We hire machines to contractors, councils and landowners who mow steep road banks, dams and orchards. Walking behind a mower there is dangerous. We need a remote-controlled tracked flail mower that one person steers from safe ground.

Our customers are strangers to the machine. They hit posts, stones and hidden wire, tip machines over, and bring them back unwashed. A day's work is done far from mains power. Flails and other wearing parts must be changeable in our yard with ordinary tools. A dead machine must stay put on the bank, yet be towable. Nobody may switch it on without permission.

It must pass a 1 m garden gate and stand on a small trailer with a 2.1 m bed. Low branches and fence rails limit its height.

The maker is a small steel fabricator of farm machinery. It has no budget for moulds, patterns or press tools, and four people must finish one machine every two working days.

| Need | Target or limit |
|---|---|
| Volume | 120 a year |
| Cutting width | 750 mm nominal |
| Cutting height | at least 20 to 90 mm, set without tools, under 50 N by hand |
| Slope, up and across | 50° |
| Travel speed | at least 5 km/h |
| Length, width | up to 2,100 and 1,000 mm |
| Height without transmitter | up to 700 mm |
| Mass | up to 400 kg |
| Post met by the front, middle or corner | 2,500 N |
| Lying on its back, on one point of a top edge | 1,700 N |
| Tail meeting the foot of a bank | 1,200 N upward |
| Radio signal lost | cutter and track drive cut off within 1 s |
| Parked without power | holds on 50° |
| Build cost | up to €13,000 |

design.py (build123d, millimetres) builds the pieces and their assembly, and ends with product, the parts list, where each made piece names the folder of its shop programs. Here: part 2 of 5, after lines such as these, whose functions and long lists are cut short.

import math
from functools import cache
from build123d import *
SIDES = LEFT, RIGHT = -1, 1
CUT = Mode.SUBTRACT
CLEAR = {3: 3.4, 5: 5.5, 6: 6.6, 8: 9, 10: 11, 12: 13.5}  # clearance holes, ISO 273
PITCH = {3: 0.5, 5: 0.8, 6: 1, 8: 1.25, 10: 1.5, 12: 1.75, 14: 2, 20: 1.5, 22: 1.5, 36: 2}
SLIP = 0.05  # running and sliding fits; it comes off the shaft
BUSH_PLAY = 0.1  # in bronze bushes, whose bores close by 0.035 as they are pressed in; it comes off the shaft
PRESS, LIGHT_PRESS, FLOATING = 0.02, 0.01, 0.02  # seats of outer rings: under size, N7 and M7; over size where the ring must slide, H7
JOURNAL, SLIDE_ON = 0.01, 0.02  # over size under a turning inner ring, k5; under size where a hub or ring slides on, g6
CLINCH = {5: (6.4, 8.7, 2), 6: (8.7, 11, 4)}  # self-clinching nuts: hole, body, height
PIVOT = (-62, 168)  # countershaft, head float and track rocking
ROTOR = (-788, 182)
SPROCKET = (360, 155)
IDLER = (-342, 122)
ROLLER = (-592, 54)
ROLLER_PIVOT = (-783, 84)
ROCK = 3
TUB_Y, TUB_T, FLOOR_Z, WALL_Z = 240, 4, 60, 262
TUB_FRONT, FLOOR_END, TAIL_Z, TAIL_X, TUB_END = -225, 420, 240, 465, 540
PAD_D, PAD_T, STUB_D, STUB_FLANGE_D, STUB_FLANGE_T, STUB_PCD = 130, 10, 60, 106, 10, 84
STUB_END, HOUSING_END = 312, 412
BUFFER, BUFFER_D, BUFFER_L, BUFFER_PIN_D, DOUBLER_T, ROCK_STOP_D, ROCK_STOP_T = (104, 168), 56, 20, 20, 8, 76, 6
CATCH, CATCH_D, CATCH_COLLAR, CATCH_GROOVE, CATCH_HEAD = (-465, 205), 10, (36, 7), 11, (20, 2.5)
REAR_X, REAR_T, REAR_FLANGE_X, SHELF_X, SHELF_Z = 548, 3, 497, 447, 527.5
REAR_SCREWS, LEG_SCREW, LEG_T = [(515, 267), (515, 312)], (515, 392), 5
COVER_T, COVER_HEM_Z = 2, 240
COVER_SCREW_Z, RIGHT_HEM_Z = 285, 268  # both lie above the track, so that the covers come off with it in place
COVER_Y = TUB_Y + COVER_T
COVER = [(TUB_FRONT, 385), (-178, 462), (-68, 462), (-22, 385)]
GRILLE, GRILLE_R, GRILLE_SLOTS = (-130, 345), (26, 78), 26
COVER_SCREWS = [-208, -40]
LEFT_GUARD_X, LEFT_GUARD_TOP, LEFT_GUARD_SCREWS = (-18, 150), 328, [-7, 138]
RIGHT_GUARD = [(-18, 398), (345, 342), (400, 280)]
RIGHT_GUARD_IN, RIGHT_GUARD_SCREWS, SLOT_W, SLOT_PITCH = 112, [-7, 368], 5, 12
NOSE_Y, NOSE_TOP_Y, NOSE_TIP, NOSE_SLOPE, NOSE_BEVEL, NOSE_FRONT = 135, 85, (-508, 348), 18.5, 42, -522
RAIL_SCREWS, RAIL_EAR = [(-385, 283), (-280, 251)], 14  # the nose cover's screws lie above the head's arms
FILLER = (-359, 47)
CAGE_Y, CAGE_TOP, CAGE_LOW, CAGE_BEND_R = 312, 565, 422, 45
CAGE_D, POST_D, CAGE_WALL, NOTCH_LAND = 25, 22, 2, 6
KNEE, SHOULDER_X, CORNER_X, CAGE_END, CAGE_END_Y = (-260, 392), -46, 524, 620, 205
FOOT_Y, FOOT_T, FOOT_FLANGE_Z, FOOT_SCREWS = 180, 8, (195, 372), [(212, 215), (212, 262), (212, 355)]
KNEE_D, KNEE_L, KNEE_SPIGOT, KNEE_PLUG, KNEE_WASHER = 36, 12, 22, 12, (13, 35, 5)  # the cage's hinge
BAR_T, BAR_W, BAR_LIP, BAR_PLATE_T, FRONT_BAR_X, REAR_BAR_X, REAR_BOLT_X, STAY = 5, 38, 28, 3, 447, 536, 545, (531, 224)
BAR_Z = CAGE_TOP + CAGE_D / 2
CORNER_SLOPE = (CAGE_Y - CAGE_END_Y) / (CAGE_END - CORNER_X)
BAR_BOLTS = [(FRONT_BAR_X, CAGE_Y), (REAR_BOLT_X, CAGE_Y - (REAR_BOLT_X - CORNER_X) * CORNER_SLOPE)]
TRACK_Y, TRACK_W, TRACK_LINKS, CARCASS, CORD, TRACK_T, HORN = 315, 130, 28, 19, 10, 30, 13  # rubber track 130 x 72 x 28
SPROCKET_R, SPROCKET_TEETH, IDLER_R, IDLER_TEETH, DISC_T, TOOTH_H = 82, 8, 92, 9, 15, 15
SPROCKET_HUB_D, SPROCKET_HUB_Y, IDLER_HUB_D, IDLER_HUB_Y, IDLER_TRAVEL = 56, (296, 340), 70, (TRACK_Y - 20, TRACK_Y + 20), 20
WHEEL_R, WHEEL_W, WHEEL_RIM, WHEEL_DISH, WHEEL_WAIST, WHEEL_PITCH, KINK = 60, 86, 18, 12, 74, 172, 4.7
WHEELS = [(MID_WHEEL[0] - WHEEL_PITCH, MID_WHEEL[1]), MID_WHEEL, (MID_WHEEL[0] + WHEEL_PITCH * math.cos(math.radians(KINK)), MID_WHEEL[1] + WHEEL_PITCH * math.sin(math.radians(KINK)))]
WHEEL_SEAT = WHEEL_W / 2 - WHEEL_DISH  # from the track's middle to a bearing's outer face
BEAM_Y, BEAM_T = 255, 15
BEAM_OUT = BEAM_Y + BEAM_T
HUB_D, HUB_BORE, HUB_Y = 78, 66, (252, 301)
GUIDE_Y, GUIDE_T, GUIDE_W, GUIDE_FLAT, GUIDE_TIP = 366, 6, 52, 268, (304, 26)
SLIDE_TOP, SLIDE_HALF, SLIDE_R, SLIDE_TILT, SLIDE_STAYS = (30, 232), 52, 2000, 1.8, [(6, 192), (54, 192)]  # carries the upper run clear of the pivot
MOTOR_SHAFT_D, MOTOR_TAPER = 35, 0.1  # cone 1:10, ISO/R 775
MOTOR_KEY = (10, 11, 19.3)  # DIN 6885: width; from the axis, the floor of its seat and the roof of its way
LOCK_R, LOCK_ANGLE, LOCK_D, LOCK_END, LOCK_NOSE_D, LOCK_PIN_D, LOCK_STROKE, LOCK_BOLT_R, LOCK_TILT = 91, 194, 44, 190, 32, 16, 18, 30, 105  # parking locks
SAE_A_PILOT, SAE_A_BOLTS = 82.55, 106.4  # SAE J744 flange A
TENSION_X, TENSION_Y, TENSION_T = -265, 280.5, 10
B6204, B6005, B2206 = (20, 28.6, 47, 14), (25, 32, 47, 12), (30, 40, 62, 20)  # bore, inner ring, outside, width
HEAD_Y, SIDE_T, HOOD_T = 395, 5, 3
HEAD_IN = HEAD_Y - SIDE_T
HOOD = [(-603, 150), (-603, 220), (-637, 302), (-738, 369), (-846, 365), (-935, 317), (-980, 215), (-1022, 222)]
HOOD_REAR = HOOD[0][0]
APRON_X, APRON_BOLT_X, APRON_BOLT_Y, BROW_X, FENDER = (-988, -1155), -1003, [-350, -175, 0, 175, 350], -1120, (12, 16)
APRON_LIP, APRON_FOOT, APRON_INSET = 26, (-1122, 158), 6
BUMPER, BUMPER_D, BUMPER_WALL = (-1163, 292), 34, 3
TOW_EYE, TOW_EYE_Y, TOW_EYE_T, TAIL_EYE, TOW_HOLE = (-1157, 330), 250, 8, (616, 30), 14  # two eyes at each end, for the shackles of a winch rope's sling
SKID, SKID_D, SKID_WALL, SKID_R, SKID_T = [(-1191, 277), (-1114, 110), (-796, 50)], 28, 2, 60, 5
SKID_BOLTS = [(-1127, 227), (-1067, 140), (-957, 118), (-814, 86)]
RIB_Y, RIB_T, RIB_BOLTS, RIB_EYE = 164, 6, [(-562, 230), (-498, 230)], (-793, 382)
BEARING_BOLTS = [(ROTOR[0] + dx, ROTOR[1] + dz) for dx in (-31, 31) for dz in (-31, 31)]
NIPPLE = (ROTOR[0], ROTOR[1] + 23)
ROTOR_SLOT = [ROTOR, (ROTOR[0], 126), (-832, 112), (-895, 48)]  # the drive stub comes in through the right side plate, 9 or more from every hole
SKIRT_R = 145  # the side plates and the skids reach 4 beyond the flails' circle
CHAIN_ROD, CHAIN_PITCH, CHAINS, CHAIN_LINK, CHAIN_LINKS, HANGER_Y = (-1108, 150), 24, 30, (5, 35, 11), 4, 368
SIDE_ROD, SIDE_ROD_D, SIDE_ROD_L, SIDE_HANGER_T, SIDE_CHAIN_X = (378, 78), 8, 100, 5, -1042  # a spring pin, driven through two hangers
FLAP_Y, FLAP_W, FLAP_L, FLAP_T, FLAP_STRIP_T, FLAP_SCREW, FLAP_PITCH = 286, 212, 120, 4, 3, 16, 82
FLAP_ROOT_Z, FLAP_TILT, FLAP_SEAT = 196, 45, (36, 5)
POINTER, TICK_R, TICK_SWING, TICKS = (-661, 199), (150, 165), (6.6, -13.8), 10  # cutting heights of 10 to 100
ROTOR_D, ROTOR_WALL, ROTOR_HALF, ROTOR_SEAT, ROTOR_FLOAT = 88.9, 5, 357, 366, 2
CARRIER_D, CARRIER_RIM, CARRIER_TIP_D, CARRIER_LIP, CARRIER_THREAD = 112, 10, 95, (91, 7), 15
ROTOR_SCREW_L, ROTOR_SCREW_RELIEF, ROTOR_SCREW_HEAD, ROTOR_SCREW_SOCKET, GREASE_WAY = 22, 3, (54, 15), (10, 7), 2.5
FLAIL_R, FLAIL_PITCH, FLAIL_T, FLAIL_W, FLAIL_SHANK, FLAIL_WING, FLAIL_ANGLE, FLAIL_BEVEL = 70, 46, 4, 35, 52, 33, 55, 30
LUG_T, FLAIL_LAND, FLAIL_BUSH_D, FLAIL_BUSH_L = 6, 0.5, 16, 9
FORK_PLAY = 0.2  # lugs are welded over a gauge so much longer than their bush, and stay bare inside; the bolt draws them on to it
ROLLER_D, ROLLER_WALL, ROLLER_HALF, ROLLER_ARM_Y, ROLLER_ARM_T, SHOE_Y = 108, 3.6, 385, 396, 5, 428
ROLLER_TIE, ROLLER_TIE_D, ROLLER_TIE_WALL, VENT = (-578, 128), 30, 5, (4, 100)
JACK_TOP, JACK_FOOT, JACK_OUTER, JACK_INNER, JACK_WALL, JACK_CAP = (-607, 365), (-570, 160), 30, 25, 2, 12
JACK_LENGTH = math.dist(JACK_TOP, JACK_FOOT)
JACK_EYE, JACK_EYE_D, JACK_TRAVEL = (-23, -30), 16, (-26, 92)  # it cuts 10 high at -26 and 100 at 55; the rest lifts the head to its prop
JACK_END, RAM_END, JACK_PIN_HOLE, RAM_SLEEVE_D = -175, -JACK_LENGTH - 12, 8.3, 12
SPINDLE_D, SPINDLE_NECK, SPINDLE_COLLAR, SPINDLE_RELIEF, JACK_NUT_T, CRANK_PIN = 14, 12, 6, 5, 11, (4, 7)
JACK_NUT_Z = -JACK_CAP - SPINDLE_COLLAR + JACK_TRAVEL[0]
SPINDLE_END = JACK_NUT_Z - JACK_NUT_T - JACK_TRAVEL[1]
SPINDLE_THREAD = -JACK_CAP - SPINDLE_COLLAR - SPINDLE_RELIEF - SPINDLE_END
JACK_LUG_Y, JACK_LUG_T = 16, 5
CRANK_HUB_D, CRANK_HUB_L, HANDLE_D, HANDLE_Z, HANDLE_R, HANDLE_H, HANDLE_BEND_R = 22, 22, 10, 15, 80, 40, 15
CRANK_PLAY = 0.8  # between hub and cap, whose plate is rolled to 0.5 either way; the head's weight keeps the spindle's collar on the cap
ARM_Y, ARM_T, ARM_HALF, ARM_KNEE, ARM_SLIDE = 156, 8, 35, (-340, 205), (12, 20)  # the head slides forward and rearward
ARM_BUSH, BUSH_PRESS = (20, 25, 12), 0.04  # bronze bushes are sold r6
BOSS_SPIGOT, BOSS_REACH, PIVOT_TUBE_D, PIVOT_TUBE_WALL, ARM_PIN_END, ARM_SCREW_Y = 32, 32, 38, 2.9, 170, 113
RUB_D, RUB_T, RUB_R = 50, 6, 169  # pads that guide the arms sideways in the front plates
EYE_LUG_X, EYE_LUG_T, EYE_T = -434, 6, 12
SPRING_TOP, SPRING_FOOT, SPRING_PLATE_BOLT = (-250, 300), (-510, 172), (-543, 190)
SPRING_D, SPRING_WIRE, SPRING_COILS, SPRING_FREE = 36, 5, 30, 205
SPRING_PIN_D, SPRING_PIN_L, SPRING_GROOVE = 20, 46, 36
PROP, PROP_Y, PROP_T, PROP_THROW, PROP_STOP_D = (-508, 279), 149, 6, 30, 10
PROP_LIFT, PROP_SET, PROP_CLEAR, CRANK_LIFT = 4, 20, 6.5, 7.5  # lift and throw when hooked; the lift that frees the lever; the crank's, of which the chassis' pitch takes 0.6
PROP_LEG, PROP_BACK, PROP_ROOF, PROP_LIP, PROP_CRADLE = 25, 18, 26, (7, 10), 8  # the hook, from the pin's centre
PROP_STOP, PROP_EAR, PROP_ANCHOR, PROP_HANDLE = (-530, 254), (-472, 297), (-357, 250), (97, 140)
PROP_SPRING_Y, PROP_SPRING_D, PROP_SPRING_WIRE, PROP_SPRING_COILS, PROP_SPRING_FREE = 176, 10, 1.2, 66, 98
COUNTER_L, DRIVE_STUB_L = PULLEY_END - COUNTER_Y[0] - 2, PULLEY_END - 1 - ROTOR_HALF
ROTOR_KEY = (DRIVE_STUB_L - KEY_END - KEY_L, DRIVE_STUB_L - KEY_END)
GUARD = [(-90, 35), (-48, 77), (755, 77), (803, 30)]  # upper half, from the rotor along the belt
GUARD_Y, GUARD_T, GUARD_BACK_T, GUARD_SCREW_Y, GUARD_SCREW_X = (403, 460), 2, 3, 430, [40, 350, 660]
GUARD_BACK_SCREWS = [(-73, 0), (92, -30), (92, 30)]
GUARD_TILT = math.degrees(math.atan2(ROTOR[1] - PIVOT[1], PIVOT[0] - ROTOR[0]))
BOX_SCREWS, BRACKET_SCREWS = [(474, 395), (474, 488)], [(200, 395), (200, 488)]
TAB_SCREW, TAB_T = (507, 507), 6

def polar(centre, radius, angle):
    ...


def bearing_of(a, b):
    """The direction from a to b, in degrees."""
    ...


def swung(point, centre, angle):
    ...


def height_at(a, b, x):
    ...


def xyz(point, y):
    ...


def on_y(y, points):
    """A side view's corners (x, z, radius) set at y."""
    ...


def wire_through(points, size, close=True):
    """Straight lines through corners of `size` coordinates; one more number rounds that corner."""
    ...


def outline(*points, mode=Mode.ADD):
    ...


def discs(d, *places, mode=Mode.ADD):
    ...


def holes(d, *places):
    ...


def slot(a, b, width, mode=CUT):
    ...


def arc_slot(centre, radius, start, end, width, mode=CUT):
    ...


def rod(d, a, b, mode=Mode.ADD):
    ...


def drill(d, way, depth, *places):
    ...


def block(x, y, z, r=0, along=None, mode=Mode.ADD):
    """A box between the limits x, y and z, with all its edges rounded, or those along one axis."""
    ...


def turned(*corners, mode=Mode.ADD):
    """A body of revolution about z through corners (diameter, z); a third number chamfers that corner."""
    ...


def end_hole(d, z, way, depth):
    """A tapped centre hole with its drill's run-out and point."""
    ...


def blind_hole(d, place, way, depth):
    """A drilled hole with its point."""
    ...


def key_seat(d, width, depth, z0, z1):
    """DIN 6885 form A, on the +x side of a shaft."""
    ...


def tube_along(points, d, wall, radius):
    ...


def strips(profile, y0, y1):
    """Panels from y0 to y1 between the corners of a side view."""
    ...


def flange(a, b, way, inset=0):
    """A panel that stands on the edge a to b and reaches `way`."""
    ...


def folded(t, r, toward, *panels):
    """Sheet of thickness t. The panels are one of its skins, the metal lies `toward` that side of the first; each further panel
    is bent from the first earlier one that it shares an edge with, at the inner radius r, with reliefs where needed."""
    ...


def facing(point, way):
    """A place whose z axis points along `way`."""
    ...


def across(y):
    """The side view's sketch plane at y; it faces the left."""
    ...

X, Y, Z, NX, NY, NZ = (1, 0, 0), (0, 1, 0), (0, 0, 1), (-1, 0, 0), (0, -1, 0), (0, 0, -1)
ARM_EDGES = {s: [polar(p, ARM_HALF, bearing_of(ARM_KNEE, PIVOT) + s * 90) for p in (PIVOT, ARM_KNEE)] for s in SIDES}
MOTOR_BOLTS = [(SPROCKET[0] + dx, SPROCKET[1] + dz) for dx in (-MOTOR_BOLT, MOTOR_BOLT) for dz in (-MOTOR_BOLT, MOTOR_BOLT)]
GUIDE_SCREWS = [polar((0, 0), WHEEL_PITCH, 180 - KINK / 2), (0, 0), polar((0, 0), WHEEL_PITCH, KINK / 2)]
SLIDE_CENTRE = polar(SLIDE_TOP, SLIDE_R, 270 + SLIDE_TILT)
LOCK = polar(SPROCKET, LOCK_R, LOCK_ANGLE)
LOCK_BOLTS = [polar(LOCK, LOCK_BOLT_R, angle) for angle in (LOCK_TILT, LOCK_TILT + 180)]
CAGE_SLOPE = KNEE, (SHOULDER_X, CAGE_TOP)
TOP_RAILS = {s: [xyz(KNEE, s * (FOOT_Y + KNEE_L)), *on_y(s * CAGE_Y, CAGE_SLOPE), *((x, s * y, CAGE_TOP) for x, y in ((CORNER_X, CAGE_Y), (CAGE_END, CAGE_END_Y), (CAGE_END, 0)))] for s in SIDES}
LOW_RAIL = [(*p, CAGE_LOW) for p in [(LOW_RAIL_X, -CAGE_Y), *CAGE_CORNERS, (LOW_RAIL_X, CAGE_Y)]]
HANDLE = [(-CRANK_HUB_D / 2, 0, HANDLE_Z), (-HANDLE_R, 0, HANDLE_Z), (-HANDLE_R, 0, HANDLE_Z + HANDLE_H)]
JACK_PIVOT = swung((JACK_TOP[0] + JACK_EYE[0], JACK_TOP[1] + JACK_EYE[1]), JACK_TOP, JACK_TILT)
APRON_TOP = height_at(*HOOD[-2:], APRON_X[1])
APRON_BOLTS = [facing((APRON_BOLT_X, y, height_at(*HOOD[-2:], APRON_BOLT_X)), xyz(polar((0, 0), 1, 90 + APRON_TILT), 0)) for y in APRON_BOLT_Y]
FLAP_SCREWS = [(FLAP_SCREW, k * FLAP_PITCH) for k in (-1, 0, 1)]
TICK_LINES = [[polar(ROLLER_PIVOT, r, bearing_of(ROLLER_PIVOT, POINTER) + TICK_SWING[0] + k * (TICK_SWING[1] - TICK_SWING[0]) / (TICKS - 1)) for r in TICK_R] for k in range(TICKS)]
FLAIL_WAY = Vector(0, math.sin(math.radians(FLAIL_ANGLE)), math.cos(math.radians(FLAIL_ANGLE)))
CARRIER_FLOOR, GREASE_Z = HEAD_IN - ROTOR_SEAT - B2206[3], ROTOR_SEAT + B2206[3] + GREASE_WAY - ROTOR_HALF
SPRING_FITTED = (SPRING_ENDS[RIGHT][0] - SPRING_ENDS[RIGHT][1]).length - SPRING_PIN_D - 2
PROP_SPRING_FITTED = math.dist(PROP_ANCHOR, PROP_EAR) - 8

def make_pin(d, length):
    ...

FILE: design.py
def make_rear_panel():
    half = TUB_Y + REAR_T
    back = [(REAR_X, -half, TAIL_Z), (REAR_X, half, TAIL_Z), (REAR_X, half, SHELF_Z), (REAR_X, -half, SHELF_Z)]
    with BuildPart() as panel:
        folded(REAR_T, 3, NX, back, flange(back[2], back[3], (SHELF_X - REAR_X, 0, 0), 6),
               *(on_y(s * half, [(REAR_X, TAIL_Z), (REAR_X, SHELF_Z - 6), (REAR_FLANGE_X, SHELF_Z - 6, 4), (REAR_FLANGE_X, TAIL_Z, 12)]) for s in SIDES))
        drill(CLEAR[6], Y, 2 * half, *on_y(-half, REAR_SCREWS))
        drill(CLINCH[6][0], Y, 2 * half, xyz(LEG_SCREW, -half))
        drill(CLEAR[6], Y, REAR_T, xyz(TAB_SCREW, TUB_Y))
        drill(CLEAR[6], NX, REAR_T, *((REAR_X, *p) for p in BRACKET_SCREWS))
        with BuildSketch(Plane.YZ.offset(REAR_X)):
            for y in range(-150, 121, 30):  # cooling air for the engine
                slot((y, 290), (y, 400), 8, Mode.ADD)
        extrude(amount=-REAR_T, mode=CUT)
    return panel.part


# ---- Covers

def make_centre_cover():
    skirt = [(COVER[0][0], COVER_HEM_Z, 4), (COVER[0][0], COVER[0][1]), (COVER[1][0], COVER[1][1]), (COVER[2][0], COVER[2][1]), (COVER[3][0], COVER[3][1]), (COVER[3][0], COVER_HEM_Z, 4)]
    half = COVER_Y - COVER_T - 0.5
    with BuildPart() as cover:
        folded(COVER_T, 2, NZ, *strips(COVER[1:3], -COVER_Y, COVER_Y), *strips(COVER[:2], -half, half), *strips(COVER[2:], -half, half), *(on_y(s * COVER_Y, skirt) for s in SIDES))
        drill(CLEAR[6], Y, 2 * COVER_Y, *((x, -COVER_Y, COVER_SCREW_Z) for x in COVER_SCREWS))
        with BuildSketch(across(-TUB_Y)):
            with Locations(GRILLE), PolarLocations(sum(GRILLE_R) / 2, GRILLE_SLOTS):
                SlotOverall(GRILLE_R[1] - GRILLE_R[0], 4)
        extrude(amount=COVER_T, mode=CUT)
    return cover.part


def make_nose_cover():
    rise = math.tan(math.radians(NOSE_SLOPE))

    def at(x, drop=0):
        return x, NOSE_TIP[1] + (x - NOSE_TIP[0]) * rise - drop

    def against_cover(drop):
        slope = math.tan(math.radians(bearing_of(*COVER[:2])))
        return at(COVER[0][0] + (at(COVER[0][0], drop)[1] - COVER[0][1]) / (slope - rise) - 3, drop)

    ridge, eave, chin = against_cover(0), against_cover(NOSE_BEVEL), at(NOSE_FRONT, NOSE_BEVEL)
    brow = (NOSE_FRONT - 2.5, chin[1] - 1)
    wall = [chin, eave, (TUB_FRONT - 2, COVER[0][1]), (TUB_FRONT - 2, COVER_HEM_Z, 4), (NOSE_FRONT, COVER_HEM_Z, 4)]
    cheek = [[xyz(at(NOSE_TIP[0] + 2), s * NOSE_TOP_Y), xyz(ridge, s * NOSE_TOP_Y), xyz(eave, s * NOSE_Y), xyz(chin, s * NOSE_Y)] for s in SIDES]
    face = [xyz(NOSE_TIP, -NOSE_TOP_Y + 2), xyz(NOSE_TIP, NOSE_TOP_Y - 2), xyz(brow, NOSE_Y - 3), xyz(brow, -NOSE_Y + 3)]
    with BuildPart() as cover:
        folded(COVER_T, 2, NZ, *strips([NOSE_TIP, ridge], -NOSE_TOP_Y, NOSE_TOP_Y), *cheek, *(on_y(s * NOSE_Y, wall) for s in SIDES), face, flange(face[2], face[3], (0, 0, COVER_HEM_Z - brow[1])))
        drill(CLEAR[6], Y, 2 * NOSE_Y, *on_y(-NOSE_Y, RAIL_SCREWS))
        with BuildSketch(Plane(origin=xyz(at(FILLER[0]), FILLER[1]), x_dir=(1, 0, rise), z_dir=(-rise, 0, 1))):
            SlotOverall(64, 52)
        extrude(amount=-COVER_T, mode=CUT)
    return cover.part


def make_left_guard():
    (x0, x1), low, high, lean = LEFT_GUARD_X, WALL_Z + 6, LEFT_GUARD_TOP - 9, 38
    with BuildPart() as guard:
        with BuildSketch(Plane.XZ):
            outline((x0, COVER_HEM_Z, 4), (x1, COVER_HEM_Z, 4), (x1, LEFT_GUARD_TOP, 4), (x0, LEFT_GUARD_TOP, 4))
            holes(CLEAR[6], *((x, COVER_SCREW_Z) for x in LEFT_GUARD_SCREWS))
            for x in range(x0 + 10, x1 - lean - 8, SLOT_PITCH):
                slot((x, low), (x + lean, high), SLOT_W)
        extrude(amount=COVER_T / 2, both=True)
    return guard.part


def make_right_guard():
    front, knee, tail = RIGHT_GUARD
    roof = Plane(origin=xyz(front, 0), x_dir=xyz(polar((0, 0), 1, bearing_of(front, knee)), 0), z_dir=xyz(polar((0, 0), 1, bearing_of(front, knee) + 90), 0))
    with BuildPart() as guard:
        folded(COVER_T, 2, NY, on_y(COVER_Y, [(front[0], RIGHT_HEM_Z, 4), *RIGHT_GUARD, (tail[0], RIGHT_HEM_Z, 4)]),
               *(flange(xyz(a, COVER_Y), xyz(b, COVER_Y), (0, RIGHT_GUARD_IN - COVER_Y, 0), 2) for a, b in ((front, knee), (knee, tail))))
        with BuildSketch(across(COVER_Y)):
            discs(CLEAR[6], *((x, COVER_SCREW_Z) for x in RIGHT_GUARD_SCREWS))
            for x in range(front[0] + 22, knee[0] + 1, SLOT_PITCH):
                slot((x, RIGHT_HEM_Z + 8), (x, min(height_at(front, knee, x) - 22, 340)), SLOT_W, Mode.ADD)
        extrude(amount=COVER_T, mode=CUT)
        with BuildSketch(roof):
            for x in range(20, 330, SLOT_PITCH):
                slot((x, COVER_Y - 78), (x + 20, COVER_Y - 20), SLOT_W, Mode.ADD)
        extrude(amount=-COVER_T, mode=CUT)
    return guard.part


# ---- Cage

def make_top_rail(side):
    with BuildPart() as rail:
        tube_along(TOP_RAILS[side], CAGE_D, CAGE_WALL, CAGE_BEND_R)
        drill(CLEAR[6], NZ, CAGE_D + 2, *((x, side * y, BAR_Z + 1) for x, y in BAR_BOLTS))
    return rail.part


def make_left_top_rail():
    return make_top_rail(LEFT)


def make_right_top_rail():
    return make_top_rail(RIGHT)


def make_low_rail():
    with BuildPart() as rail:
        tube_along(LOW_RAIL, POST_D, CAGE_WALL, CAGE_BEND_R)
        for s in SIDES:
            rod(CAGE_D, *on_y(s * CAGE_Y, CAGE_SLOPE), CUT)
    return rail.part


def make_notched_tube(length, first, second):
    """Along x between the centres of two tubes that run along y; the notches leave a land at their horns."""
    with BuildPart() as tube:
        with BuildSketch(Plane.YZ.offset(NOTCH_LAND)):
            Circle(POST_D / 2)
            Circle(POST_D / 2 - CAGE_WALL, mode=CUT)
        extrude(amount=length - 2 * NOTCH_LAND)
        for x, d in ((0, first), (length, second)):
            rod(d, (x, -POST_D, 0), (x, POST_D, 0), CUT)
    return tube.part


def make_cage_post():
    return make_notched_tube(CAGE_TOP - CAGE_LOW, POST_D, CAGE_D)


def make_cross_tube():
    return make_notched_tube(2 * CAGE_Y, CAGE_D, CAGE_D)


def make_rail_end():
    """Welded into the top rail, from the foot's outer face. The cage swings on its spigot, and the knee screw clamps it, shut or open."""
    spigot, plug = KNEE_SPIGOT - 0.2, CAGE_D - 2 * CAGE_WALL - 0.4
    with BuildPart() as end:
        turned((12, 0.5 - FOOT_T), (spigot, 0.5 - FOOT_T, 1), (spigot, 0), (KNEE_D, 0, 0.5), (KNEE_D, KNEE_L, 1), (plug, KNEE_L), (plug, KNEE_L + KNEE_PLUG, 1), (12, KNEE_L + KNEE_PLUG))
    return end.part


def make_cage_foot(side):
    """It stays on the chassis with its relief spring when the cage is swung up for the centre cover."""
    y, (low, high), (x, z) = side * (FOOT_Y - FOOT_T), FOOT_FLANGE_Z, KNEE
    plate = [(TUB_FRONT, low), (TUB_FRONT, high), (x + 21, high + 14), (x + 21, z + 22, 20), (x - 21, z + 22, 20), (x - 25, 280, 15), (-270, 262, 10), (-270, low, 8)]
    with BuildPart() as foot:
        folded(FOOT_T, FOOT_T, (0, side, 0), on_y(y, plate), flange((TUB_FRONT, y, low), (TUB_FRONT, y, high), (0, side * 58, 0)))
        drill(CLEAR[8], NX, FOOT_T, *((TUB_FRONT, side * py, pz) for py, pz in FOOT_SCREWS))
        drill(8, (0, side, 0), FOOT_T, xyz(SPRING_TOP, y))
        drill(KNEE_SPIGOT, (0, side, 0), FOOT_T, xyz(KNEE, y))
    return foot.part


def make_left_cage_foot():
    return make_cage_foot(LEFT)


def make_right_cage_foot():
    return make_cage_foot(RIGHT)


def make_rest_bar(x, bolt, slope, *stays):
    """A flat bar on the top rail, its ends folded down outside the tube. The one that has no stays has a lip in front."""
    top, out = BAR_Z + BAR_T, (CAGE_D / 2 + BAR_T + 2) * math.hypot(1, slope)
    ends = [[(x + dx, s * (bolt[1] + out - (x + dx - bolt[0]) * slope), top) for dx in (-BAR_W / 2, BAR_W / 2)] for s in SIDES]
    lip = [] if stays else [flange(ends[0][0], ends[1][0], (0, 0, -BAR_LIP), 2 * CAGE_D)]
    with BuildPart() as bar:
        folded(BAR_T, 8, NZ, ends[0] + ends[1][::-1], *(flange(*end, (0, 0, -45)) for end in ends), *lip)
        drill(CLEAR[6], NZ, BAR_T, *((bolt[0], s * bolt[1], top) for s in SIDES))
        for stay in stays:
            drill(CLEAR[8], NZ, BAR_T, *((stay[0], s * stay[1], top) for s in SIDES))
    return bar.part


def make_front_bar():
    return make_rest_bar(FRONT_BAR_X, BAR_BOLTS[0], 0)


def make_rear_bar():
    return make_rest_bar(REAR_BAR_X, BAR_BOLTS[1], CORNER_SLOPE, STAY)


def make_bar_plate():
    with BuildPart() as plate:
        with BuildSketch():
            RectangleRounded(26, 44, 3)
            holes(CLEAR[6], (0, -8))
        extrude(amount=BAR_PLATE_T)
    return plate.part


def make_sleeve(bore, d, length):
    with BuildPart() as sleeve:
        turned((bore, 0, 0.3), (d, 0, 0.5), (d, length, 0.5), (bore, length, 0.3))
    return sleeve.part


def make_cage_stay():
    length = BAR_Z - SHELF_Z
    with BuildPart() as stay:
        turned((0, 0), (20, 0, 0.5), (20, length, 0.5), (0, length))
        end_hole(8, length, -1, 18)
    return stay.part


def make_cage_leg():
    """The low rail's corner stands on it; the stays only hold the cage down."""
    seat, tip = CAGE_LOW - POST_D / 2, CORNER_X + (CAGE_Y - TUB_Y) / CORNER_SLOPE + 6
    with BuildPart() as leg:
        with BuildSketch(Plane.XZ):
            outline((REAR_FLANGE_X, TAIL_Z, 12), (REAR_X - 13, TAIL_Z, 5), (REAR_X + 2, TAIL_Z + 15, 5), (REAR_X + 2, 310, 30), (tip, seat - 12, 5), (tip, seat, 3), (REAR_FLANGE_X, seat, 5))
            holes(CLEAR[6], *REAR_SCREWS, LEG_SCREW)
        extrude(amount=LEG_T / 2, both=True)
    return leg.part


# ---- Track units

def make_track_beam():
    with BuildPart() as beam:
        with BuildSketch(Plane.XZ):
            outline((-390, 85, 20), (-300, 62, 60), (22, 62, 200), (193, 74, 200), (SPROCKET[0], 92), (SPROCKET[0], 214), (-112, 214, 30), (-160, 160, 30), (-390, 160, 20))
            discs(136, SPROCKET)
            holes(SAE_A_PILOT + 0.25, SPROCKET)
            holes(CLEAR[10], *MOTOR_BOLTS)
            holes(HUB_D + 0.2, PIVOT)
            holes(BUFFER_D, BUFFER)
            holes(B6204[0] + 0.2, *WHEELS, *SLIDE_STAYS)
            holes(LOCK_NOSE_D + 0.3, LOCK)
            holes(CLEAR[8], *LOCK_BOLTS)
            slot((IDLER[0] - IDLER_TRAVEL, IDLER[1]), (IDLER[0] + IDLER_TRAVEL, IDLER[1]), B6204[0] + 0.3)
        extrude(amount=BEAM_T / 2, both=True)
    return beam.part


def make_beam_hub(stock=0):
    length, bore = HUB_Y[1] - HUB_Y[0], HUB_BORE - 2 * stock
    with BuildPart() as hub:
        turned((bore, 0, 0.5 + stock), (HUB_D, 0, 0.5), (HUB_D, length, 0.5), (bore, length, 0.5 + stock))
    return hub.part


def make_rock_stop():
    """Shuts the rubber buffer in; the ends of its slot stop the rocking against the buffer pin."""
    reach, middle = math.dist(PIVOT, BUFFER), bearing_of(PIVOT, BUFFER)
    swing = ROCK - math.degrees(0.5 / reach)
    with BuildPart() as stop:
        with BuildSketch(Plane.XZ):
            discs(ROCK_STOP_D, BUFFER)
            arc_slot(PIVOT, reach, middle - swing, middle + swing, BUFFER_PIN_D + 1)
        extrude(amount=ROCK_STOP_T / 2, both=True)
    return stop.part


def make_slide_stay():
    d, end = B6204[0] - SLIP, TRACK_Y - DISC_T / 2 - BEAM_OUT
    with BuildPart() as stay:
        turned((0, -10), (d, -10, 2), (d, 0), (25, 0, 0.5), (25, end, 0.5), (0, end))  # plug-welded like the axles
        end_hole(10, end, -1, 20)
    return stay.part


def make_track_slide():
    """A crowned skid between the horns of the upper run."""
    (x, top), low = SLIDE_TOP, SLIDE_STAYS[0][1] - 20
    with BuildPart() as slide:
        with BuildSketch(Plane.XZ) as side:
            outline((x - SLIDE_HALF, top + 5), (x - SLIDE_HALF, top - 22, 10), (x - SLIDE_HALF + 12, low, 12), (x + SLIDE_HALF - 12, low, 12), (x + SLIDE_HALF, top - 22, 10), (x + SLIDE_HALF, top + 5))
            discs(2 * SLIDE_R, SLIDE_CENTRE, mode=Mode.INTERSECT)
            fillet(side.vertices().sort_by(Axis.Y)[-2:], 15)
            holes(CLEAR[10], *SLIDE_STAYS)
        extrude(amount=DISC_T / 2, both=True)
    return slide.part


def make_wheel_axle():
    d, seat, end = B6204[0] - SLIDE_ON, TRACK_Y - WHEEL_SEAT - BEAM_OUT, GUIDE_Y - 0.5 - BEAM_OUT
    with BuildPart() as axle:
        turned((0, -10), (d, -10, 2), (d, 0), (28, 0, 0.5), (28, seat, 0.5), (d, seat), (d, end, 1), (0, end))  # a plug weld fills the rest of the beam's hole
        end_hole(8, end, -1, 22)
    return axle.part


def make_tension_lug():
    with BuildPart() as lug:
        with BuildSketch(Plane.YZ):
            outline((BEAM_OUT - TENSION_Y, -20), (13, -14, 5), (13, 14, 5), (BEAM_OUT - TENSION_Y, 20))
            Circle(5, mode=CUT)
        extrude(amount=TENSION_T / 2, both=True)
    return lug.part


def make_road_wheel():
    d, half, rim, floor = 2 * WHEEL_R, WHEEL_W / 2, WHEEL_W / 2 - WHEEL_RIM, WHEEL_SEAT - B6204[3]
    one_half = [(40, floor), (B6204[2] - PRESS, floor), (B6204[2] - PRESS, WHEEL_SEAT, 0.5), (d - 20, WHEEL_SEAT), (d - 20, half, 1), (d, half, 2), (d, rim), (WHEEL_WAIST, rim)]
    with BuildPart() as wheel:
        turned(*one_half, *((c[0], -c[1], *c[2:]) for c in one_half[::-1]))
    return wheel.part


def make_wheel_spacer():
    return make_sleeve(20.5, 26, 2 * (WHEEL_SEAT - B6204[3]))


def make_bar_spacer():
    return make_sleeve(20.5, 28, GUIDE_Y - TRACK_Y - WHEEL_SEAT)

def make_guide_bar():
    """Symmetric about the middle road wheel; its ends turn in toward the end wheels."""
    rise = math.tan(math.radians(KINK / 2))
    edge = {(x, k): (x, 0, abs(x) * rise + k * GUIDE_W / 2) for x in (-GUIDE_FLAT, 0, GUIDE_FLAT) for k in SIDES}
    middle = [edge[-GUIDE_FLAT, -1], edge[0, -1], edge[GUIDE_FLAT, -1], edge[GUIDE_FLAT, 1], edge[0, 1], edge[-GUIDE_FLAT, 1]]
    tips = [[edge[s * GUIDE_FLAT, -1], *((s * GUIDE_TIP[0], -GUIDE_TIP[1], GUIDE_FLAT * rise + k * GUIDE_W / 2, 16) for k in SIDES), edge[s * GUIDE_FLAT, 1]] for s in SIDES]
    with BuildPart() as bar:
        folded(GUIDE_T, 8, NY, middle, *tips)
        with Locations(*(facing(xyz(p, 0), Y) for p in GUIDE_SCREWS)):
            CounterSinkHole(CLEAR[8] / 2, 9, GUIDE_T, 90)
    return bar.part


def make_toothed_disc(radius, teeth, bore, windows, window_r, window):
    with BuildPart() as disc:
        with BuildSketch(Plane.XZ):
            Circle(radius)
            with PolarLocations(radius, teeth):
                outline((-4, -15), (TOOTH_H, -7, 5), (TOOTH_H, 7, 5), (-4, 15))
            with PolarLocations(window_r, windows, 20):
                SlotOverall(*window, rotation=98, mode=CUT)
            Circle(bore / 2 + 0.1, mode=CUT)
        extrude(amount=DISC_T / 2, both=True)
    return disc.part


def make_sprocket():
    return make_toothed_disc(SPROCKET_R, SPROCKET_TEETH, SPROCKET_HUB_D, 5, 54, (44, 22))


def make_idler():
    return make_toothed_disc(IDLER_R, IDLER_TEETH, IDLER_HUB_D, 4, 63, (60, 26))


def make_sprocket_hub_blank(stock=0):
    length, bore = SPROCKET_HUB_Y[1] - SPROCKET_HUB_Y[0], MOTOR_SHAFT_D - 2 * stock
    with BuildPart() as hub:
        turned((bore, 0), (SPROCKET_HUB_D, 0, 1), (SPROCKET_HUB_D, length, 1), (bore - MOTOR_TAPER * length, length))
    return hub.part


def make_sprocket_hub():
    """The end screw draws it on the motor's cone, which then carries 460 Nm; the key only backs it up."""
    width, _, roof = MOTOR_KEY
    with BuildPart() as hub:
        add(make_sprocket_hub_blank())
        block((0, roof), (-width / 2, width / 2), (0, SPROCKET_HUB_Y[1] - SPROCKET_HUB_Y[0]), mode=CUT)
    return hub.part


def make_idler_hub(stock=0):
    length, seat, width = IDLER_HUB_Y[1] - IDLER_HUB_Y[0], B6204[2] - PRESS - 2 * stock, B6204[3]
    with BuildPart() as hub:
        turned((seat, 0, 0.5), (IDLER_HUB_D, 0, 1), (IDLER_HUB_D, length, 1), (seat, length, 0.5), (seat, length - width), (40, length - width), (40, width), (seat, width))
    return hub.part


def make_idler_spacer():
    return make_sleeve(20.5, 26, IDLER_HUB_Y[1] - IDLER_HUB_Y[0] - 2 * B6204[3])


def make_idler_axle():
    d, seat, end = B6204[0] - SLIDE_ON, IDLER_HUB_Y[0] - BEAM_OUT, IDLER_HUB_Y[1] - 0.5 - BEAM_OUT
    with BuildPart() as axle:
        turned((0, 1 - BEAM_T), (d, 1 - BEAM_T, 1), (d, 0), (40, 0, 0.5), (40, seat - 1, 0.5), (28, seat - 1), (28, seat), (d, seat), (d, end, 1), (0, end))
        end_hole(12, 1 - BEAM_T, 1, 24)
        end_hole(10, end, -1, 20)
    return axle.part


# ---- Head

def make_hood():
    with BuildPart() as hood:
        folded(HOOD_T, 3, NX, *strips(HOOD, -HEAD_IN, HEAD_IN))
        with Locations(*APRON_BOLTS):
            Hole(CLEAR[8] / 2, HOOD_T)
    return hood.part


def make_side_plate(side):
    brow = [(x, height_at(*HOOD[-2:], x) + HOOD_T + 1) for x in (HOOD[-2][0] + 1, BROW_X)]
    with BuildPart() as plate:
        with BuildSketch(Plane.XZ):
            outline((HOOD_REAR, 110, 10), *((*p, 6) for p in HOOD[1:-2]), (*brow[0], 3), (*brow[1], 5), (-1147, 320, 21), (-1196, 305, 21), (-1105, 118, 50), (-800, 60, 50), (-645, 62, 20))
            discs(2 * SKIRT_R, ROTOR)
            holes(CLEAR[10], *BEARING_BOLTS)
            holes(CLEAR[8], *SKID_BOLTS, ROLLER_PIVOT)
            if side == LEFT:
                holes(6, NIPPLE)
            else:
                holes(42, ROTOR)
                holes(6.5, BUMPER)  # vents the bumper
                for a, b in zip(ROTOR_SLOT, ROTOR_SLOT[1:]):
                    slot(a, b, B2206[0] + 3)
        extrude(amount=SIDE_T / 2, both=True)
        if side == LEFT:
            with BuildSketch(across(-SIDE_T / 2)):
                for a, b in TICK_LINES:
                    slot(a, b, 0.5, Mode.ADD)
            extrude(amount=-0.3, mode=CUT)
    return plate.part


def make_left_side_plate():
    return make_side_plate(LEFT)


def make_right_side_plate():
    return make_side_plate(RIGHT)


def make_rib():
    toe = -812
    with BuildPart() as rib:
        with BuildSketch(Plane.XZ):
            outline((HOOD_REAR, 208), *HOOD[1:4], (toe, height_at(*HOOD[3:5], toe)), (toe + 2, 398, 14), (-725, 393, 40), (-590, 290, 120), (-540, 264, 60), (-486, 260, 5), (-486, 208, 5))
            holes(CLEAR[10], *RIB_BOLTS, RIB_EYE)
        extrude(amount=RIB_T / 2, both=True)
    return rib.part


def make_tube(d, wall, length):
    with BuildPart() as tube:
        with BuildSketch():
            Circle(d / 2)
            Circle(d / 2 - wall, mode=CUT)
        extrude(amount=length / 2, both=True)
    return tube.part


def make_bumper():
    return make_tube(BUMPER_D, BUMPER_WALL, 2 * HEAD_IN)


def make_tow_eye():
    """Stands on the bumper, behind its front, so that a post meets the tube first."""
    x, z = BUMPER
    with BuildPart() as eye:
        with BuildSketch(Plane.XZ):
            outline((x - 13, z + 6), (x + 15, z + 5), (x + 24, z + 54, 14), (x - 8, z + 54, 14))
            holes(BUMPER_D, BUMPER)
            holes(TOW_HOLE, TOW_EYE)
        extrude(amount=TOW_EYE_T / 2, both=True)
    return eye.part


def make_jack_lug():
    with BuildPart() as lug:
        with BuildSketch(Plane.XZ):
            outline((-628, height_at(*HOOD[1:3], -628)), HOOD[2], (-668, height_at(*HOOD[2:4], -668)), (-626, 354, 14), (-605, 330, 14))
            holes(CLEAR[8], JACK_PIVOT)
        extrude(amount=JACK_LUG_T / 2, both=True)
    return lug.part


def make_skid_plate():
    with BuildPart() as plate:
        with BuildSketch(Plane.XZ):
            outline((-1143, 287, 4), (-1083, 160, 30), (-799, 102, 4), (-799, 44, 2), (-1118, 104, 64), (-1198, 277, 4), (-1184, 287, 4))
            holes(CLEAR[8], *SKID_BOLTS)
        extrude(amount=SKID_T / 2, both=True)
    return plate.part


def make_skid_tube():
    with BuildPart() as tube:
        tube_along(on_y(0, SKID), SKID_D, SKID_WALL, SKID_R)
    return tube.part


def make_apron():
    """Its lip comes down and back to the chains."""
    top, = strips([(x, height_at(*HOOD[-2:], x)) for x in APRON_X], 1 - HEAD_IN, HEAD_IN - 1)
    half = HEAD_IN - 1 - APRON_INSET
    with BuildPart() as apron:
        folded(HOOD_T, 3, Z, top, *strips([(APRON_X[1], APRON_TOP), (APRON_X[1], APRON_TOP - APRON_LIP), APRON_FOOT], -half, half))
        with Locations(*APRON_BOLTS):
            Hole(CLEAR[8] / 2, HOOD_T)
    return apron.part


def make_chain_hanger():
    x, z = CHAIN_ROD
    with BuildPart() as hanger:
        with BuildSketch(Plane.XZ):
            outline(*((x + dx, height_at(*HOOD[-2:], x + dx)) for dx in (-6, 45)), (x + 13, z - 13, 10), (x - 13, z - 13, 10))
            holes(CLEAR[8], CHAIN_ROD)
        extrude(amount=HOOD_T / 2, both=True)
    return hanger.part


def make_side_hanger():
    y, z = SIDE_ROD
    with BuildPart() as hanger:
        with BuildSketch(Plane.YZ):
            outline((HEAD_IN, z + 64), (HEAD_IN - 4, z + 64), (y - 12, z + 15, 10), (y - 12, z - 12, 10), (HEAD_IN, z - 12, 10))
            holes(SIDE_ROD_D, SIDE_ROD)
        extrude(amount=SIDE_HANGER_T / 2, both=True)
    return hanger.part


def make_flap_layer(front, rear, t, hole):
    """Seat, rubber or strip; x runs down the slope."""
    with BuildPart() as layer:
        with BuildSketch():
            with Locations(((front + rear) / 2, 0)):
                RectangleRounded(rear - front, FLAP_W, 3)
            holes(hole, *FLAP_SCREWS)
        extrude(amount=t)
    return layer.part


def make_flap_seat():
    return make_flap_layer(0, *FLAP_SEAT, 6)


def make_flap():
    return make_flap_layer(4, FLAP_L, FLAP_T, CLEAR[6])


def make_flap_strip():
    return make_flap_layer(FLAP_SCREW - 10, FLAP_SCREW + 10, FLAP_STRIP_T, CLEAR[6])


# ---- Rotor

def make_rotor_tube():
    return make_tube(ROTOR_D, ROTOR_WALL, 2 * ROTOR_HALF)


def make_rotor_stub(end, centre, stock, *pulley_seat):
    """From the tube's end outward, with a tapped centre hole."""
    plug, seat = ROTOR_D - 2 * ROTOR_WALL - 0.2, ROTOR_SEAT - ROTOR_HALF
    shaft = [(d + 2 * stock, z) for d, z in ((B2206[0] + JOURNAL, seat), *pulley_seat)]
    with BuildPart() as stub:
        turned((0, -20), (plug, -20, 1), (plug, 0), (ROTOR_D, 0, 1), (ROTOR_D, 6, 0.5), (38, 6), (38, seat), *shaft, (shaft[-1][0], end, 1), (0, end))
        end_hole(centre, end, -1, 2 * centre)
    return stub.part


def make_free_stub(stock=0):
    return make_rotor_stub(ROTOR_SEAT + B2206[3] + 1 - ROTOR_HALF, 8, stock)


def make_drive_stub_blank(stock=0):
    past = ROTOR_SEAT + B2206[3] - ROTOR_HALF
    return make_rotor_stub(DRIVE_STUB_L, 12, stock, (B2206[0] + JOURNAL, past - 0.5), (B2206[0] - SLIDE_ON, past))


def make_drive_stub():
    """Grease runs down its middle and out beside the bearing."""
    with BuildPart() as stub:
        add(make_drive_stub_blank())
        key_seat(B2206[0], 8, 4, *ROTOR_KEY)
        blind_hole(5, (0, 0, DRIVE_STUB_L), NZ, DRIVE_STUB_L - GREASE_Z + 3)
        drill(3, X, B2206[0], (0, 0, GREASE_Z))
    return stub.part


def make_rotor_screw_blank():
    d, head = ROTOR_SCREW_HEAD
    with BuildPart() as screw:
        turned((0, -ROTOR_SCREW_L), (12, -ROTOR_SCREW_L, 1), (12, -ROTOR_SCREW_RELIEF), (9.5, -ROTOR_SCREW_RELIEF), (9.5, 0), (d, 0, 0.5), (d, head, 1), (0, head))
    return screw.part


def make_rotor_screw():
    """Clamps the rotor's pulley. Its smooth head shuts the guard's greasing slot from 3 behind, so that a finger finds no hole, edge or nip;
    the nipple lies at the floor of the socket in its middle."""
    head, (key, depth) = ROTOR_SCREW_HEAD[1], ROTOR_SCREW_SOCKET
    with BuildPart() as screw:
        add(make_rotor_screw_blank())
        blind_hole(key, (0, 0, head), NZ, depth + 0.5)
        hexagon(key + 0.1, head - depth, depth, CUT)
        blind_hole(6, (0, 0, head), NZ, head - 1.5)
        drill(3, Z, ROTOR_SCREW_L, (0, 0, -ROTOR_SCREW_L))
    return screw.part


def make_rotor_spacer_blank():
    return make_sleeve(30.5, 38, HOUSING_END - ROTOR_SEAT - B2206[3])


def make_rotor_spacer():
    with BuildPart() as spacer:
        add(make_rotor_spacer_blank())
        drill(3, X, 38, (0, 0, GREASE_WAY))
    return spacer.part


def make_carrier(seat, *floor):
    """From the side plate inward. Its lip runs over the rotor's flange, and keeps grass and wire off the bearing.
    Its outside tapers to the lip, under the wing of an end flail that lies back on the tube."""
    face, (lip, reach) = HEAD_IN - ROTOR_SEAT, CARRIER_LIP
    with BuildPart() as carrier:
        turned((floor[-1][0], 0, 0.3), (CARRIER_D, 0, 1), (CARRIER_D, CARRIER_RIM), (CARRIER_TIP_D, face + reach), (lip, face + reach, 0.5), (lip, face), (seat, face, 0.5), (seat, floor[0][1]), *floor)
        for x, z in BEARING_BOLTS:
            blind_hole(8.5, (x - ROTOR[0], z - ROTOR[1], 0), Z, CARRIER_THREAD + 3 * PITCH[10])
            drill(10, Z, CARRIER_THREAD, (x - ROTOR[0], z - ROTOR[1], 0))
    return carrier.part


def make_bearing_carrier():
    """Locates the rotor on the belt's side; a narrow gap round the spacer keeps the grease in."""
    return make_carrier(B2206[2] - PRESS, (54, CARRIER_FLOOR), (54, 1.5), (39, 1.5))


def make_floating_carrier():
    """The left bearing slides in it, and so takes up what head and rotor are off in length."""
    return make_carrier(B2206[2] + FLOATING, (54, CARRIER_FLOOR - ROTOR_FLOAT))


def make_flail_lug():
    with BuildPart() as lug:
        with BuildSketch(Plane.XZ):
            outline((-22, -34), (22, -34), (15, 16, 16), (-15, 16, 16))
            holes(ROTOR_D, (0, -FLAIL_R))
            holes(10.3, (0, 0))
        extrude(amount=LUG_T / 2, both=True)
    return lug.part


def make_flail_blank():
    """Half of a Y, its back at y = 0."""
    half = FLAIL_W / 2
    shank = [(-half, 0, FLAIL_SHANK), (-half, 0, -half, half), (half, 0, -half, half), (half, 0, FLAIL_SHANK)]
    with BuildPart() as blank:
        folded(FLAIL_T, 10, Y, shank, flange(shank[0], shank[3], FLAIL_WAY * FLAIL_WING))
        drill(FLAIL_BUSH_D + 0.5, Y, FLAIL_T, (0, 0, 0))
    return blank.part


def make_flail():
    """Both edges of the wing are ground, so that a blunt flail can be turned round."""
    half, deep = FLAIL_W / 2, FLAIL_T - FLAIL_LAND
    with BuildPart() as flail:
        add(make_flail_blank())
        with BuildSketch(Plane(origin=Vector(0, 0, FLAIL_SHANK) + FLAIL_WAY * FLAIL_WING, x_dir=X, z_dir=FLAIL_WAY)):
            for s in SIDES:
                outline((s * (half - deep / math.tan(math.radians(FLAIL_BEVEL))), 0), (s * half, deep), (s * half, 0))
        extrude(amount=-FLAIL_WING - 20, mode=CUT)
    return flail.part


def make_flail_bush():
    return make_sleeve(10.2, FLAIL_BUSH_D, FLAIL_BUSH_L)


# ---- Roller and height crank

def make_roller_tube():
    return make_tube(ROLLER_D, ROLLER_WALL, 2 * ROLLER_HALF)


def make_roller_end(stock=0):
    d, seat = ROLLER_D - 2 * ROLLER_WALL - 0.2, B6204[2] - PRESS - 2 * stock
    with BuildPart() as end:
        turned((seat, 0, 0.5), (d, 0, 2), (d, -18, 1), (40, -18), (40, -B6204[3]), (seat, -B6204[3]))
    return end.part


def make_roller_pin():
    d, end = B6204[0] + JOURNAL, ROLLER_ARM_Y - ROLLER_HALF
    with BuildPart() as pin:
        turned((0, -18), (d, -18, 1), (d, 0), (28, 0, 0.5), (28, end, 0.5), (0, end))
        end_hole(10, end, -1, 18)
    return pin.part


def make_roller_arm(side):
    """Swing arm, skid shoe and height pointer in one."""
    y, toe, heel = side * ROLLER_ARM_Y, (-770, 31), (-572, 35)
    plate = [toe, heel, (-556, 85, 30), (-559, 150, 12), (-640, 219, 3), (*POINTER, 2), (-622, 150, 5), (-650, 123, 20), (-803, 98, 14)]
    with BuildPart() as arm:
        folded(ROLLER_ARM_T, 5, (0, side, 0), on_y(y, plate), flange(xyz(toe, y), (-618, y, height_at(toe, heel, -618)), (0, side * (SHOE_Y - ROLLER_ARM_Y), 0)))
        drill(14.3, (0, side, 0), ROLLER_ARM_T, xyz(ROLLER_PIVOT, y))
        drill(CLEAR[10], (0, side, 0), ROLLER_ARM_T, xyz(ROLLER, y))
    return arm.part


def make_left_roller_arm():
    return make_roller_arm(LEFT)


def make_right_roller_arm():
    return make_roller_arm(RIGHT)


def make_roller_tie():
    with BuildPart() as tie:
        add(make_tube(ROLLER_TIE_D, ROLLER_TIE_WALL, 2 * ROLLER_ARM_Y))
        drill(VENT[0], X, ROLLER_TIE_D / 2, (0, 0, VENT[1]))
    return tie.part


def make_roller_sleeve():
    return make_sleeve(8.5, 14, ROLLER_ARM_Y + ROLLER_ARM_T + 0.5 - HEAD_Y)


def make_foot_lug():
    with BuildPart() as lug:
        with BuildSketch(Plane.XZ):
            outline((ROLLER_TIE[0] - 11, ROLLER_TIE[1] + 8), (ROLLER_TIE[0] + 14, ROLLER_TIE[1] + 2), (JACK_FOOT[0] + 15, JACK_FOOT[1] + 10, 11), (JACK_FOOT[0] - 10, JACK_FOOT[1] + 15, 11))
            holes(ROLLER_TIE_D, ROLLER_TIE)
            holes(JACK_PIN_HOLE, JACK_FOOT)
        extrude(amount=JACK_LUG_T / 2, both=True)
    return lug.part


def make_square_tube(size, top, bottom):
    with BuildPart() as tube:
        with BuildSketch(Plane.XY.offset(bottom)):
            RectangleRounded(size, size, 2 * JACK_WALL)
            RectangleRounded(size - 2 * JACK_WALL, size - 2 * JACK_WALL, JACK_WALL, mode=CUT)
        extrude(amount=top - bottom)
    return tube.part


def make_jack_tube():
    return make_square_tube(JACK_OUTER, -JACK_CAP, JACK_END)


def make_jack_ram():
    with BuildPart() as ram:
        add(make_square_tube(JACK_INNER, JACK_NUT_Z - JACK_NUT_T, RAM_END))
        drill(RAM_SLEEVE_D + 0.2, Y, JACK_INNER, (0, -JACK_INNER / 2, -JACK_LENGTH))
    return ram.part


def make_ram_sleeve():
    return make_sleeve(JACK_PIN_HOLE, RAM_SLEEVE_D, 2 * JACK_LUG_Y - FORK_PLAY)


def make_jack_cap():
    with BuildPart() as cap:
        with BuildSketch():
            RectangleRounded(JACK_OUTER, JACK_OUTER, 2 * JACK_WALL)
            Circle(SPINDLE_NECK / 2, mode=CUT)
        extrude(amount=-JACK_CAP)
    return cap.part


def make_jack_eye():
    return make_sleeve(JACK_PIN_HOLE, JACK_EYE_D, 2 * JACK_LUG_Y - 1)


def make_spindle():
    collar, neck, thread = -JACK_CAP - SPINDLE_COLLAR, SPINDLE_NECK - SLIP, SPINDLE_END + SPINDLE_THREAD
    with BuildPart() as spindle:
        turned((0, SPINDLE_END), (SPINDLE_D, SPINDLE_END, 1), (SPINDLE_D, thread), (11, thread), (11, collar), (22, collar, 0.5), (22, -JACK_CAP, 0.5), (neck, -JACK_CAP), (neck, CRANK_HUB_L, 1), (0, CRANK_HUB_L))
        end_hole(6, SPINDLE_END, 1, 14)
        drill(CRANK_PIN[0], Y, SPINDLE_NECK, (0, -SPINDLE_NECK / 2, CRANK_PIN[1]))
    return spindle.part


def make_crank_hub():
    with BuildPart() as hub:
        turned((SPINDLE_NECK, CRANK_PLAY, 0.3), (CRANK_HUB_D, CRANK_PLAY, 0.5), (CRANK_HUB_D, CRANK_HUB_L, 1), (SPINDLE_NECK, CRANK_HUB_L, 0.3))
        drill(CRANK_PIN[0], Y, CRANK_HUB_D, (0, -CRANK_HUB_D / 2, CRANK_PIN[1]))
    return hub.part


def make_crank_handle():
    with BuildPart() as handle:
        with BuildSketch(Plane(origin=HANDLE[0], z_dir=NX)):
            Circle(HANDLE_D / 2)
        sweep(path=wire_through([HANDLE[0], (*HANDLE[1], HANDLE_BEND_R), HANDLE[2]], 3, close=False))
        chamfer([handle.edges().sort_by(axis)[-1] for axis in (Axis.X, Axis.Z)], 0.5)
    return handle.part


def make_crank_keeper():
    """A stirrup on the jack's pivot, along x; the notch in its bridge holds the handle."""
    half, reach = JACK_LUG_Y + JACK_LUG_T + 2, 62
    bridge = [(reach, -half, -9), (reach, half, -9), (reach, half, 9), (reach, -half, 9)]
    with BuildPart() as keeper:
        folded(2, 2, NX, bridge, *(on_y(s * half, [(reach, -9), (reach, 9), (-9, 9, 9), (-9, -9, 9)]) for s in SIDES))
        drill(JACK_PIN_HOLE, Y, 2 * half, (0, -half, 0))
        block((reach - 2, reach), (-5.5, 5.5), (-1, 9), mode=CUT)
    return keeper.part


# ---- Head arms, springs and transport prop

def make_head_arm():
    ax, az = PROP_ANCHOR
    with BuildPart() as arm:
        with BuildSketch(Plane.XZ):
            discs(2 * ARM_HALF, PIVOT)
            outline(ARM_EDGES[-1][0], *ARM_EDGES[1], (ax + 10, az + 10, 6), (ax - 10, az + 10, 6), (ax - 16, 246, 4),
                    (-415, 256, 10), (-425, 266, 10), (-480, 266, 10), (PROP[0], 299, 12), (-537, 266, 10), (-586, 266, 10), (-586, 230, 10), (-573, 200, 5), (-558, 200, 5), (-558, 160, 10), (-500, 138, 10), (-470, 186, 20), ARM_EDGES[-1][1])
            holes(ARM_BUSH[1], PIVOT)
            (bx, bz), (ex, ez) = RIB_BOLTS  # the head slides here to tension the rotor belt
            slot((bx - ARM_SLIDE[0], bz), (bx + ARM_SLIDE[1], bz), CLEAR[10])
            with Locations((ex + (ARM_SLIDE[1] - ARM_SLIDE[0]) / 2, ez)):  # keeps the eye screw's square from turning
                RectangleRounded(sum(ARM_SLIDE) + CLEAR[10] + 2, CLEAR[10], 1, mode=CUT)
            holes(8, PROP, SPRING_FOOT, SPRING_PLATE_BOLT)
            holes(6, PROP_ANCHOR)
            holes(PROP_STOP_D + 0.2, PROP_STOP)
        extrude(amount=ARM_T / 2, both=True)
    return arm.part


def make_rub_pad():
    with BuildPart() as pad:
        with BuildSketch():
            Circle(RUB_D / 2)
            Circle(8, mode=CUT)  # for a plug weld
        extrude(amount=RUB_T)
    return pad.part


def make_prop_stop():
    return make_pin(PROP_STOP_D, ARM_Y + ARM_T - 3 - PROP_Y + PROP_T)  # plug-welded from outside, and dressed flush under the rib


def make_arm_pin_blank(d):
    with BuildPart() as pin:
        turned((0, -ARM_PIN_END), (d, -ARM_PIN_END, 1), (d, ARM_PIN_END, 3), (0, ARM_PIN_END))
        end_hole(8, -ARM_PIN_END, 1, 16)
    return pin.part


def make_arm_pin():
    """One shaft for both arms. It goes in through the hollow pivot stub, and is drawn by its tapped end; its long chamfer finds the bushes."""
    with BuildPart() as pin:
        add(make_arm_pin_blank(ARM_BUSH[0] - BUSH_PLAY))
        drill(8, X, ARM_BUSH[0], *((-ARM_BUSH[0] / 2, 0, s * ARM_SCREW_Y) for s in SIDES))
    return pin.part


def make_eye_lug():
    root = -RIB_T - EYE_T / 2
    with BuildPart() as lug:
        with BuildSketch(Plane.YZ):
            outline((root, -16), (11, -13, 6), (11, 13, 6), (root, 16))
            Circle(CLEAR[10] / 2, mode=CUT)
        extrude(amount=EYE_LUG_T / 2, both=True)
    return lug.part


def make_spring_plate():
    with BuildPart() as plate:
        with BuildSketch(Plane.XZ):
            outline((-557, 204, 10), (-496, 200, 10), (-496, 130, 8), (-557, 168, 10))
            holes(CLEAR[8], SPRING_FOOT, SPRING_PLATE_BOLT)
        extrude(amount=RIB_T / 2, both=True)
    return plate.part


def make_spring_pin():
    d, a, b = SPRING_PIN_D, SPRING_GROOVE - 3, SPRING_GROOVE + 3
    with BuildPart() as pin:
        turned((8.5, 0, 0.3), (d, 0, 0.5), (d, a), (d - 4, a), (d - 4, b), (d, b), (d, SPRING_PIN_L, 0.5), (8.5, SPRING_PIN_L, 0.3))
    return pin.part


def make_coil(d, wire, length):
    with BuildPart() as coil:
        turned((d - 2 * wire, 0), (d, 0), (d, length), (d - 2 * wire, length))
    return coil.part


def make_relief_spring():
    return make_coil(SPRING_D, SPRING_WIRE, SPRING_FITTED)


def make_prop_spring():
    return make_coil(PROP_SPRING_D, PROP_SPRING_WIRE, PROP_SPRING_FITTED)


def make_prop_lever():
    """A hook, open to the front, stands on the catch pin. The crank does all the lifting: wound right out, it lets the hook pass over the pin;
    wound back, it sets the hook down and then draws the roller up, 60 clear, or 32 with the chassis on its rock stops.
    The spring and the head's weight both draw the pin to the back of the hook, and the lip under it keeps it there over bumps."""
    seat = swung(swung(CATCH, PIVOT, PROP_LIFT), PROP, -PROP_SET)
    way, (toe, lip) = bearing_of(PROP, seat) - 90 + PROP_CRADLE, PROP_LIP
    reach, angle = math.dist(PROP, PROP_STOP), bearing_of(PROP, PROP_STOP)

    def at(forward, down):
        return polar(polar(seat, forward, way), down, way + 90)

    with BuildPart() as lever:
        with BuildSketch(Plane.XZ):
            discs(36, PROP)
            slot(PROP, polar(PROP, PROP_HANDLE[1] - 10, PROP_HANDLE[0]), 20, Mode.ADD)
            slot(PROP, PROP_EAR, 18, Mode.ADD)
            arc_slot(PROP, reach - 6, angle - PROP_THROW, angle, 34, Mode.ADD)
            outline(polar(PROP, -PROP_LEG / 2, way), (*at(-PROP_BACK, lip + 2), 10), (*at(toe, lip), 1.5), at(toe, 0), at(PROP_ROOF, 0), (*at(PROP_ROOF, -PROP_BACK), 10), polar(PROP, PROP_LEG / 2, way))
            slot(seat, at(2 * PROP_ROOF, 0), CATCH_D + 0.8)
            arc_slot(PROP, reach, angle - PROP_THROW + 0.9, angle - 0.9, PROP_STOP_D + 1)
            holes(12.3, PROP)
            holes(6, PROP_EAR)
        extrude(amount=PROP_T / 2, both=True)
    return lever.part


def make_prop_sleeve():
    gap = ARM_Y - PROP_Y
    with BuildPart() as sleeve:
        turned((8.5, 0, 0.3), (34, 0, 0.5), (34, gap - 0.1, 0.5), (12, gap - 0.1), (12, gap + PROP_T + 0.2, 0.3), (8.5, gap + PROP_T + 0.2))
    return sleeve.part


# ---- Belt guard

def guard_holes():
    return [swung((x - ROTOR[0], z - ROTOR[1]), (0, 0), GUARD_TILT) for x, z in BEARING_BOLTS]


def make_belt_guard():
    rim = on_y(GUARD_Y[1], GUARD + [(x, -z) for x, z in GUARD[::-1]])
    with BuildPart() as guard:
        folded(GUARD_T, 2, NY, rim, *(flange(a, b, (0, GUARD_Y[0] - GUARD_Y[1], 0), 1.8) for a, b in zip(rim, rim[1:] + rim[:1])))
        drill(CLEAR[5], Z, 2 * GUARD[1][1], *((x, GUARD_SCREW_Y, -GUARD[1][1]) for x in GUARD_SCREW_X))
        with BuildSketch(across(GUARD_Y[1])):
            SlotOverall(38, 20)  # for the grease gun, with the engine stopped
        extrude(amount=GUARD_T, mode=CUT)
    return guard.part


def make_guard_back():
    gap, half, span = GUARD_T + 1, GUARD[1][1] - GUARD_T, math.dist(ROTOR, PIVOT)
    upper = [(GUARD[0][0] + gap, GUARD[0][1] - 1), (GUARD[1][0] + 3, half), (GUARD[2][0] - 3, half), (GUARD[3][0] - gap, GUARD[3][1] - 1)]
    plate = on_y(GUARD_Y[0], upper + [(x, -z) for x, z in upper[::-1]])
    with BuildPart() as back:
        folded(GUARD_BACK_T, 3, Y, plate, *(flange(plate[k], plate[k + 1], (0, GUARD_SCREW_Y + 10 - GUARD_Y[0], 0)) for k in (1, 5)))
        drill(CLINCH[5][0], Z, 2 * half, *((x, GUARD_SCREW_Y, -half) for x in GUARD_SCREW_X))
        with BuildSketch(across(GUARD_Y[0])):
            Circle(21)
            discs(20, *guard_holes())  # it comes off over the bearing's screws
            discs(CLEAR[8], *GUARD_BACK_SCREWS)
            slot((span - ARM_SLIDE[1], 0), (span + ARM_SLIDE[0], 0), STUB_D + 1, Mode.ADD)
        extrude(amount=-GUARD_BACK_T, mode=CUT)
    return back.part


def make_guard_spacer():
    with BuildPart() as spacer:
        with BuildSketch(Plane.XZ):
            outline((-86, -14, 10), (-40, -46, 14), (106, -46, 14), (106, 46, 14), (-40, 46, 14), (-86, 14, 10))
            Circle(21, mode=CUT)
            holes(CLEAR[10], *guard_holes())
            holes(8, *GUARD_BACK_SCREWS)
        extrude(amount=(GUARD_Y[0] - HEAD_Y) / 2, both=True)
    return spacer.part
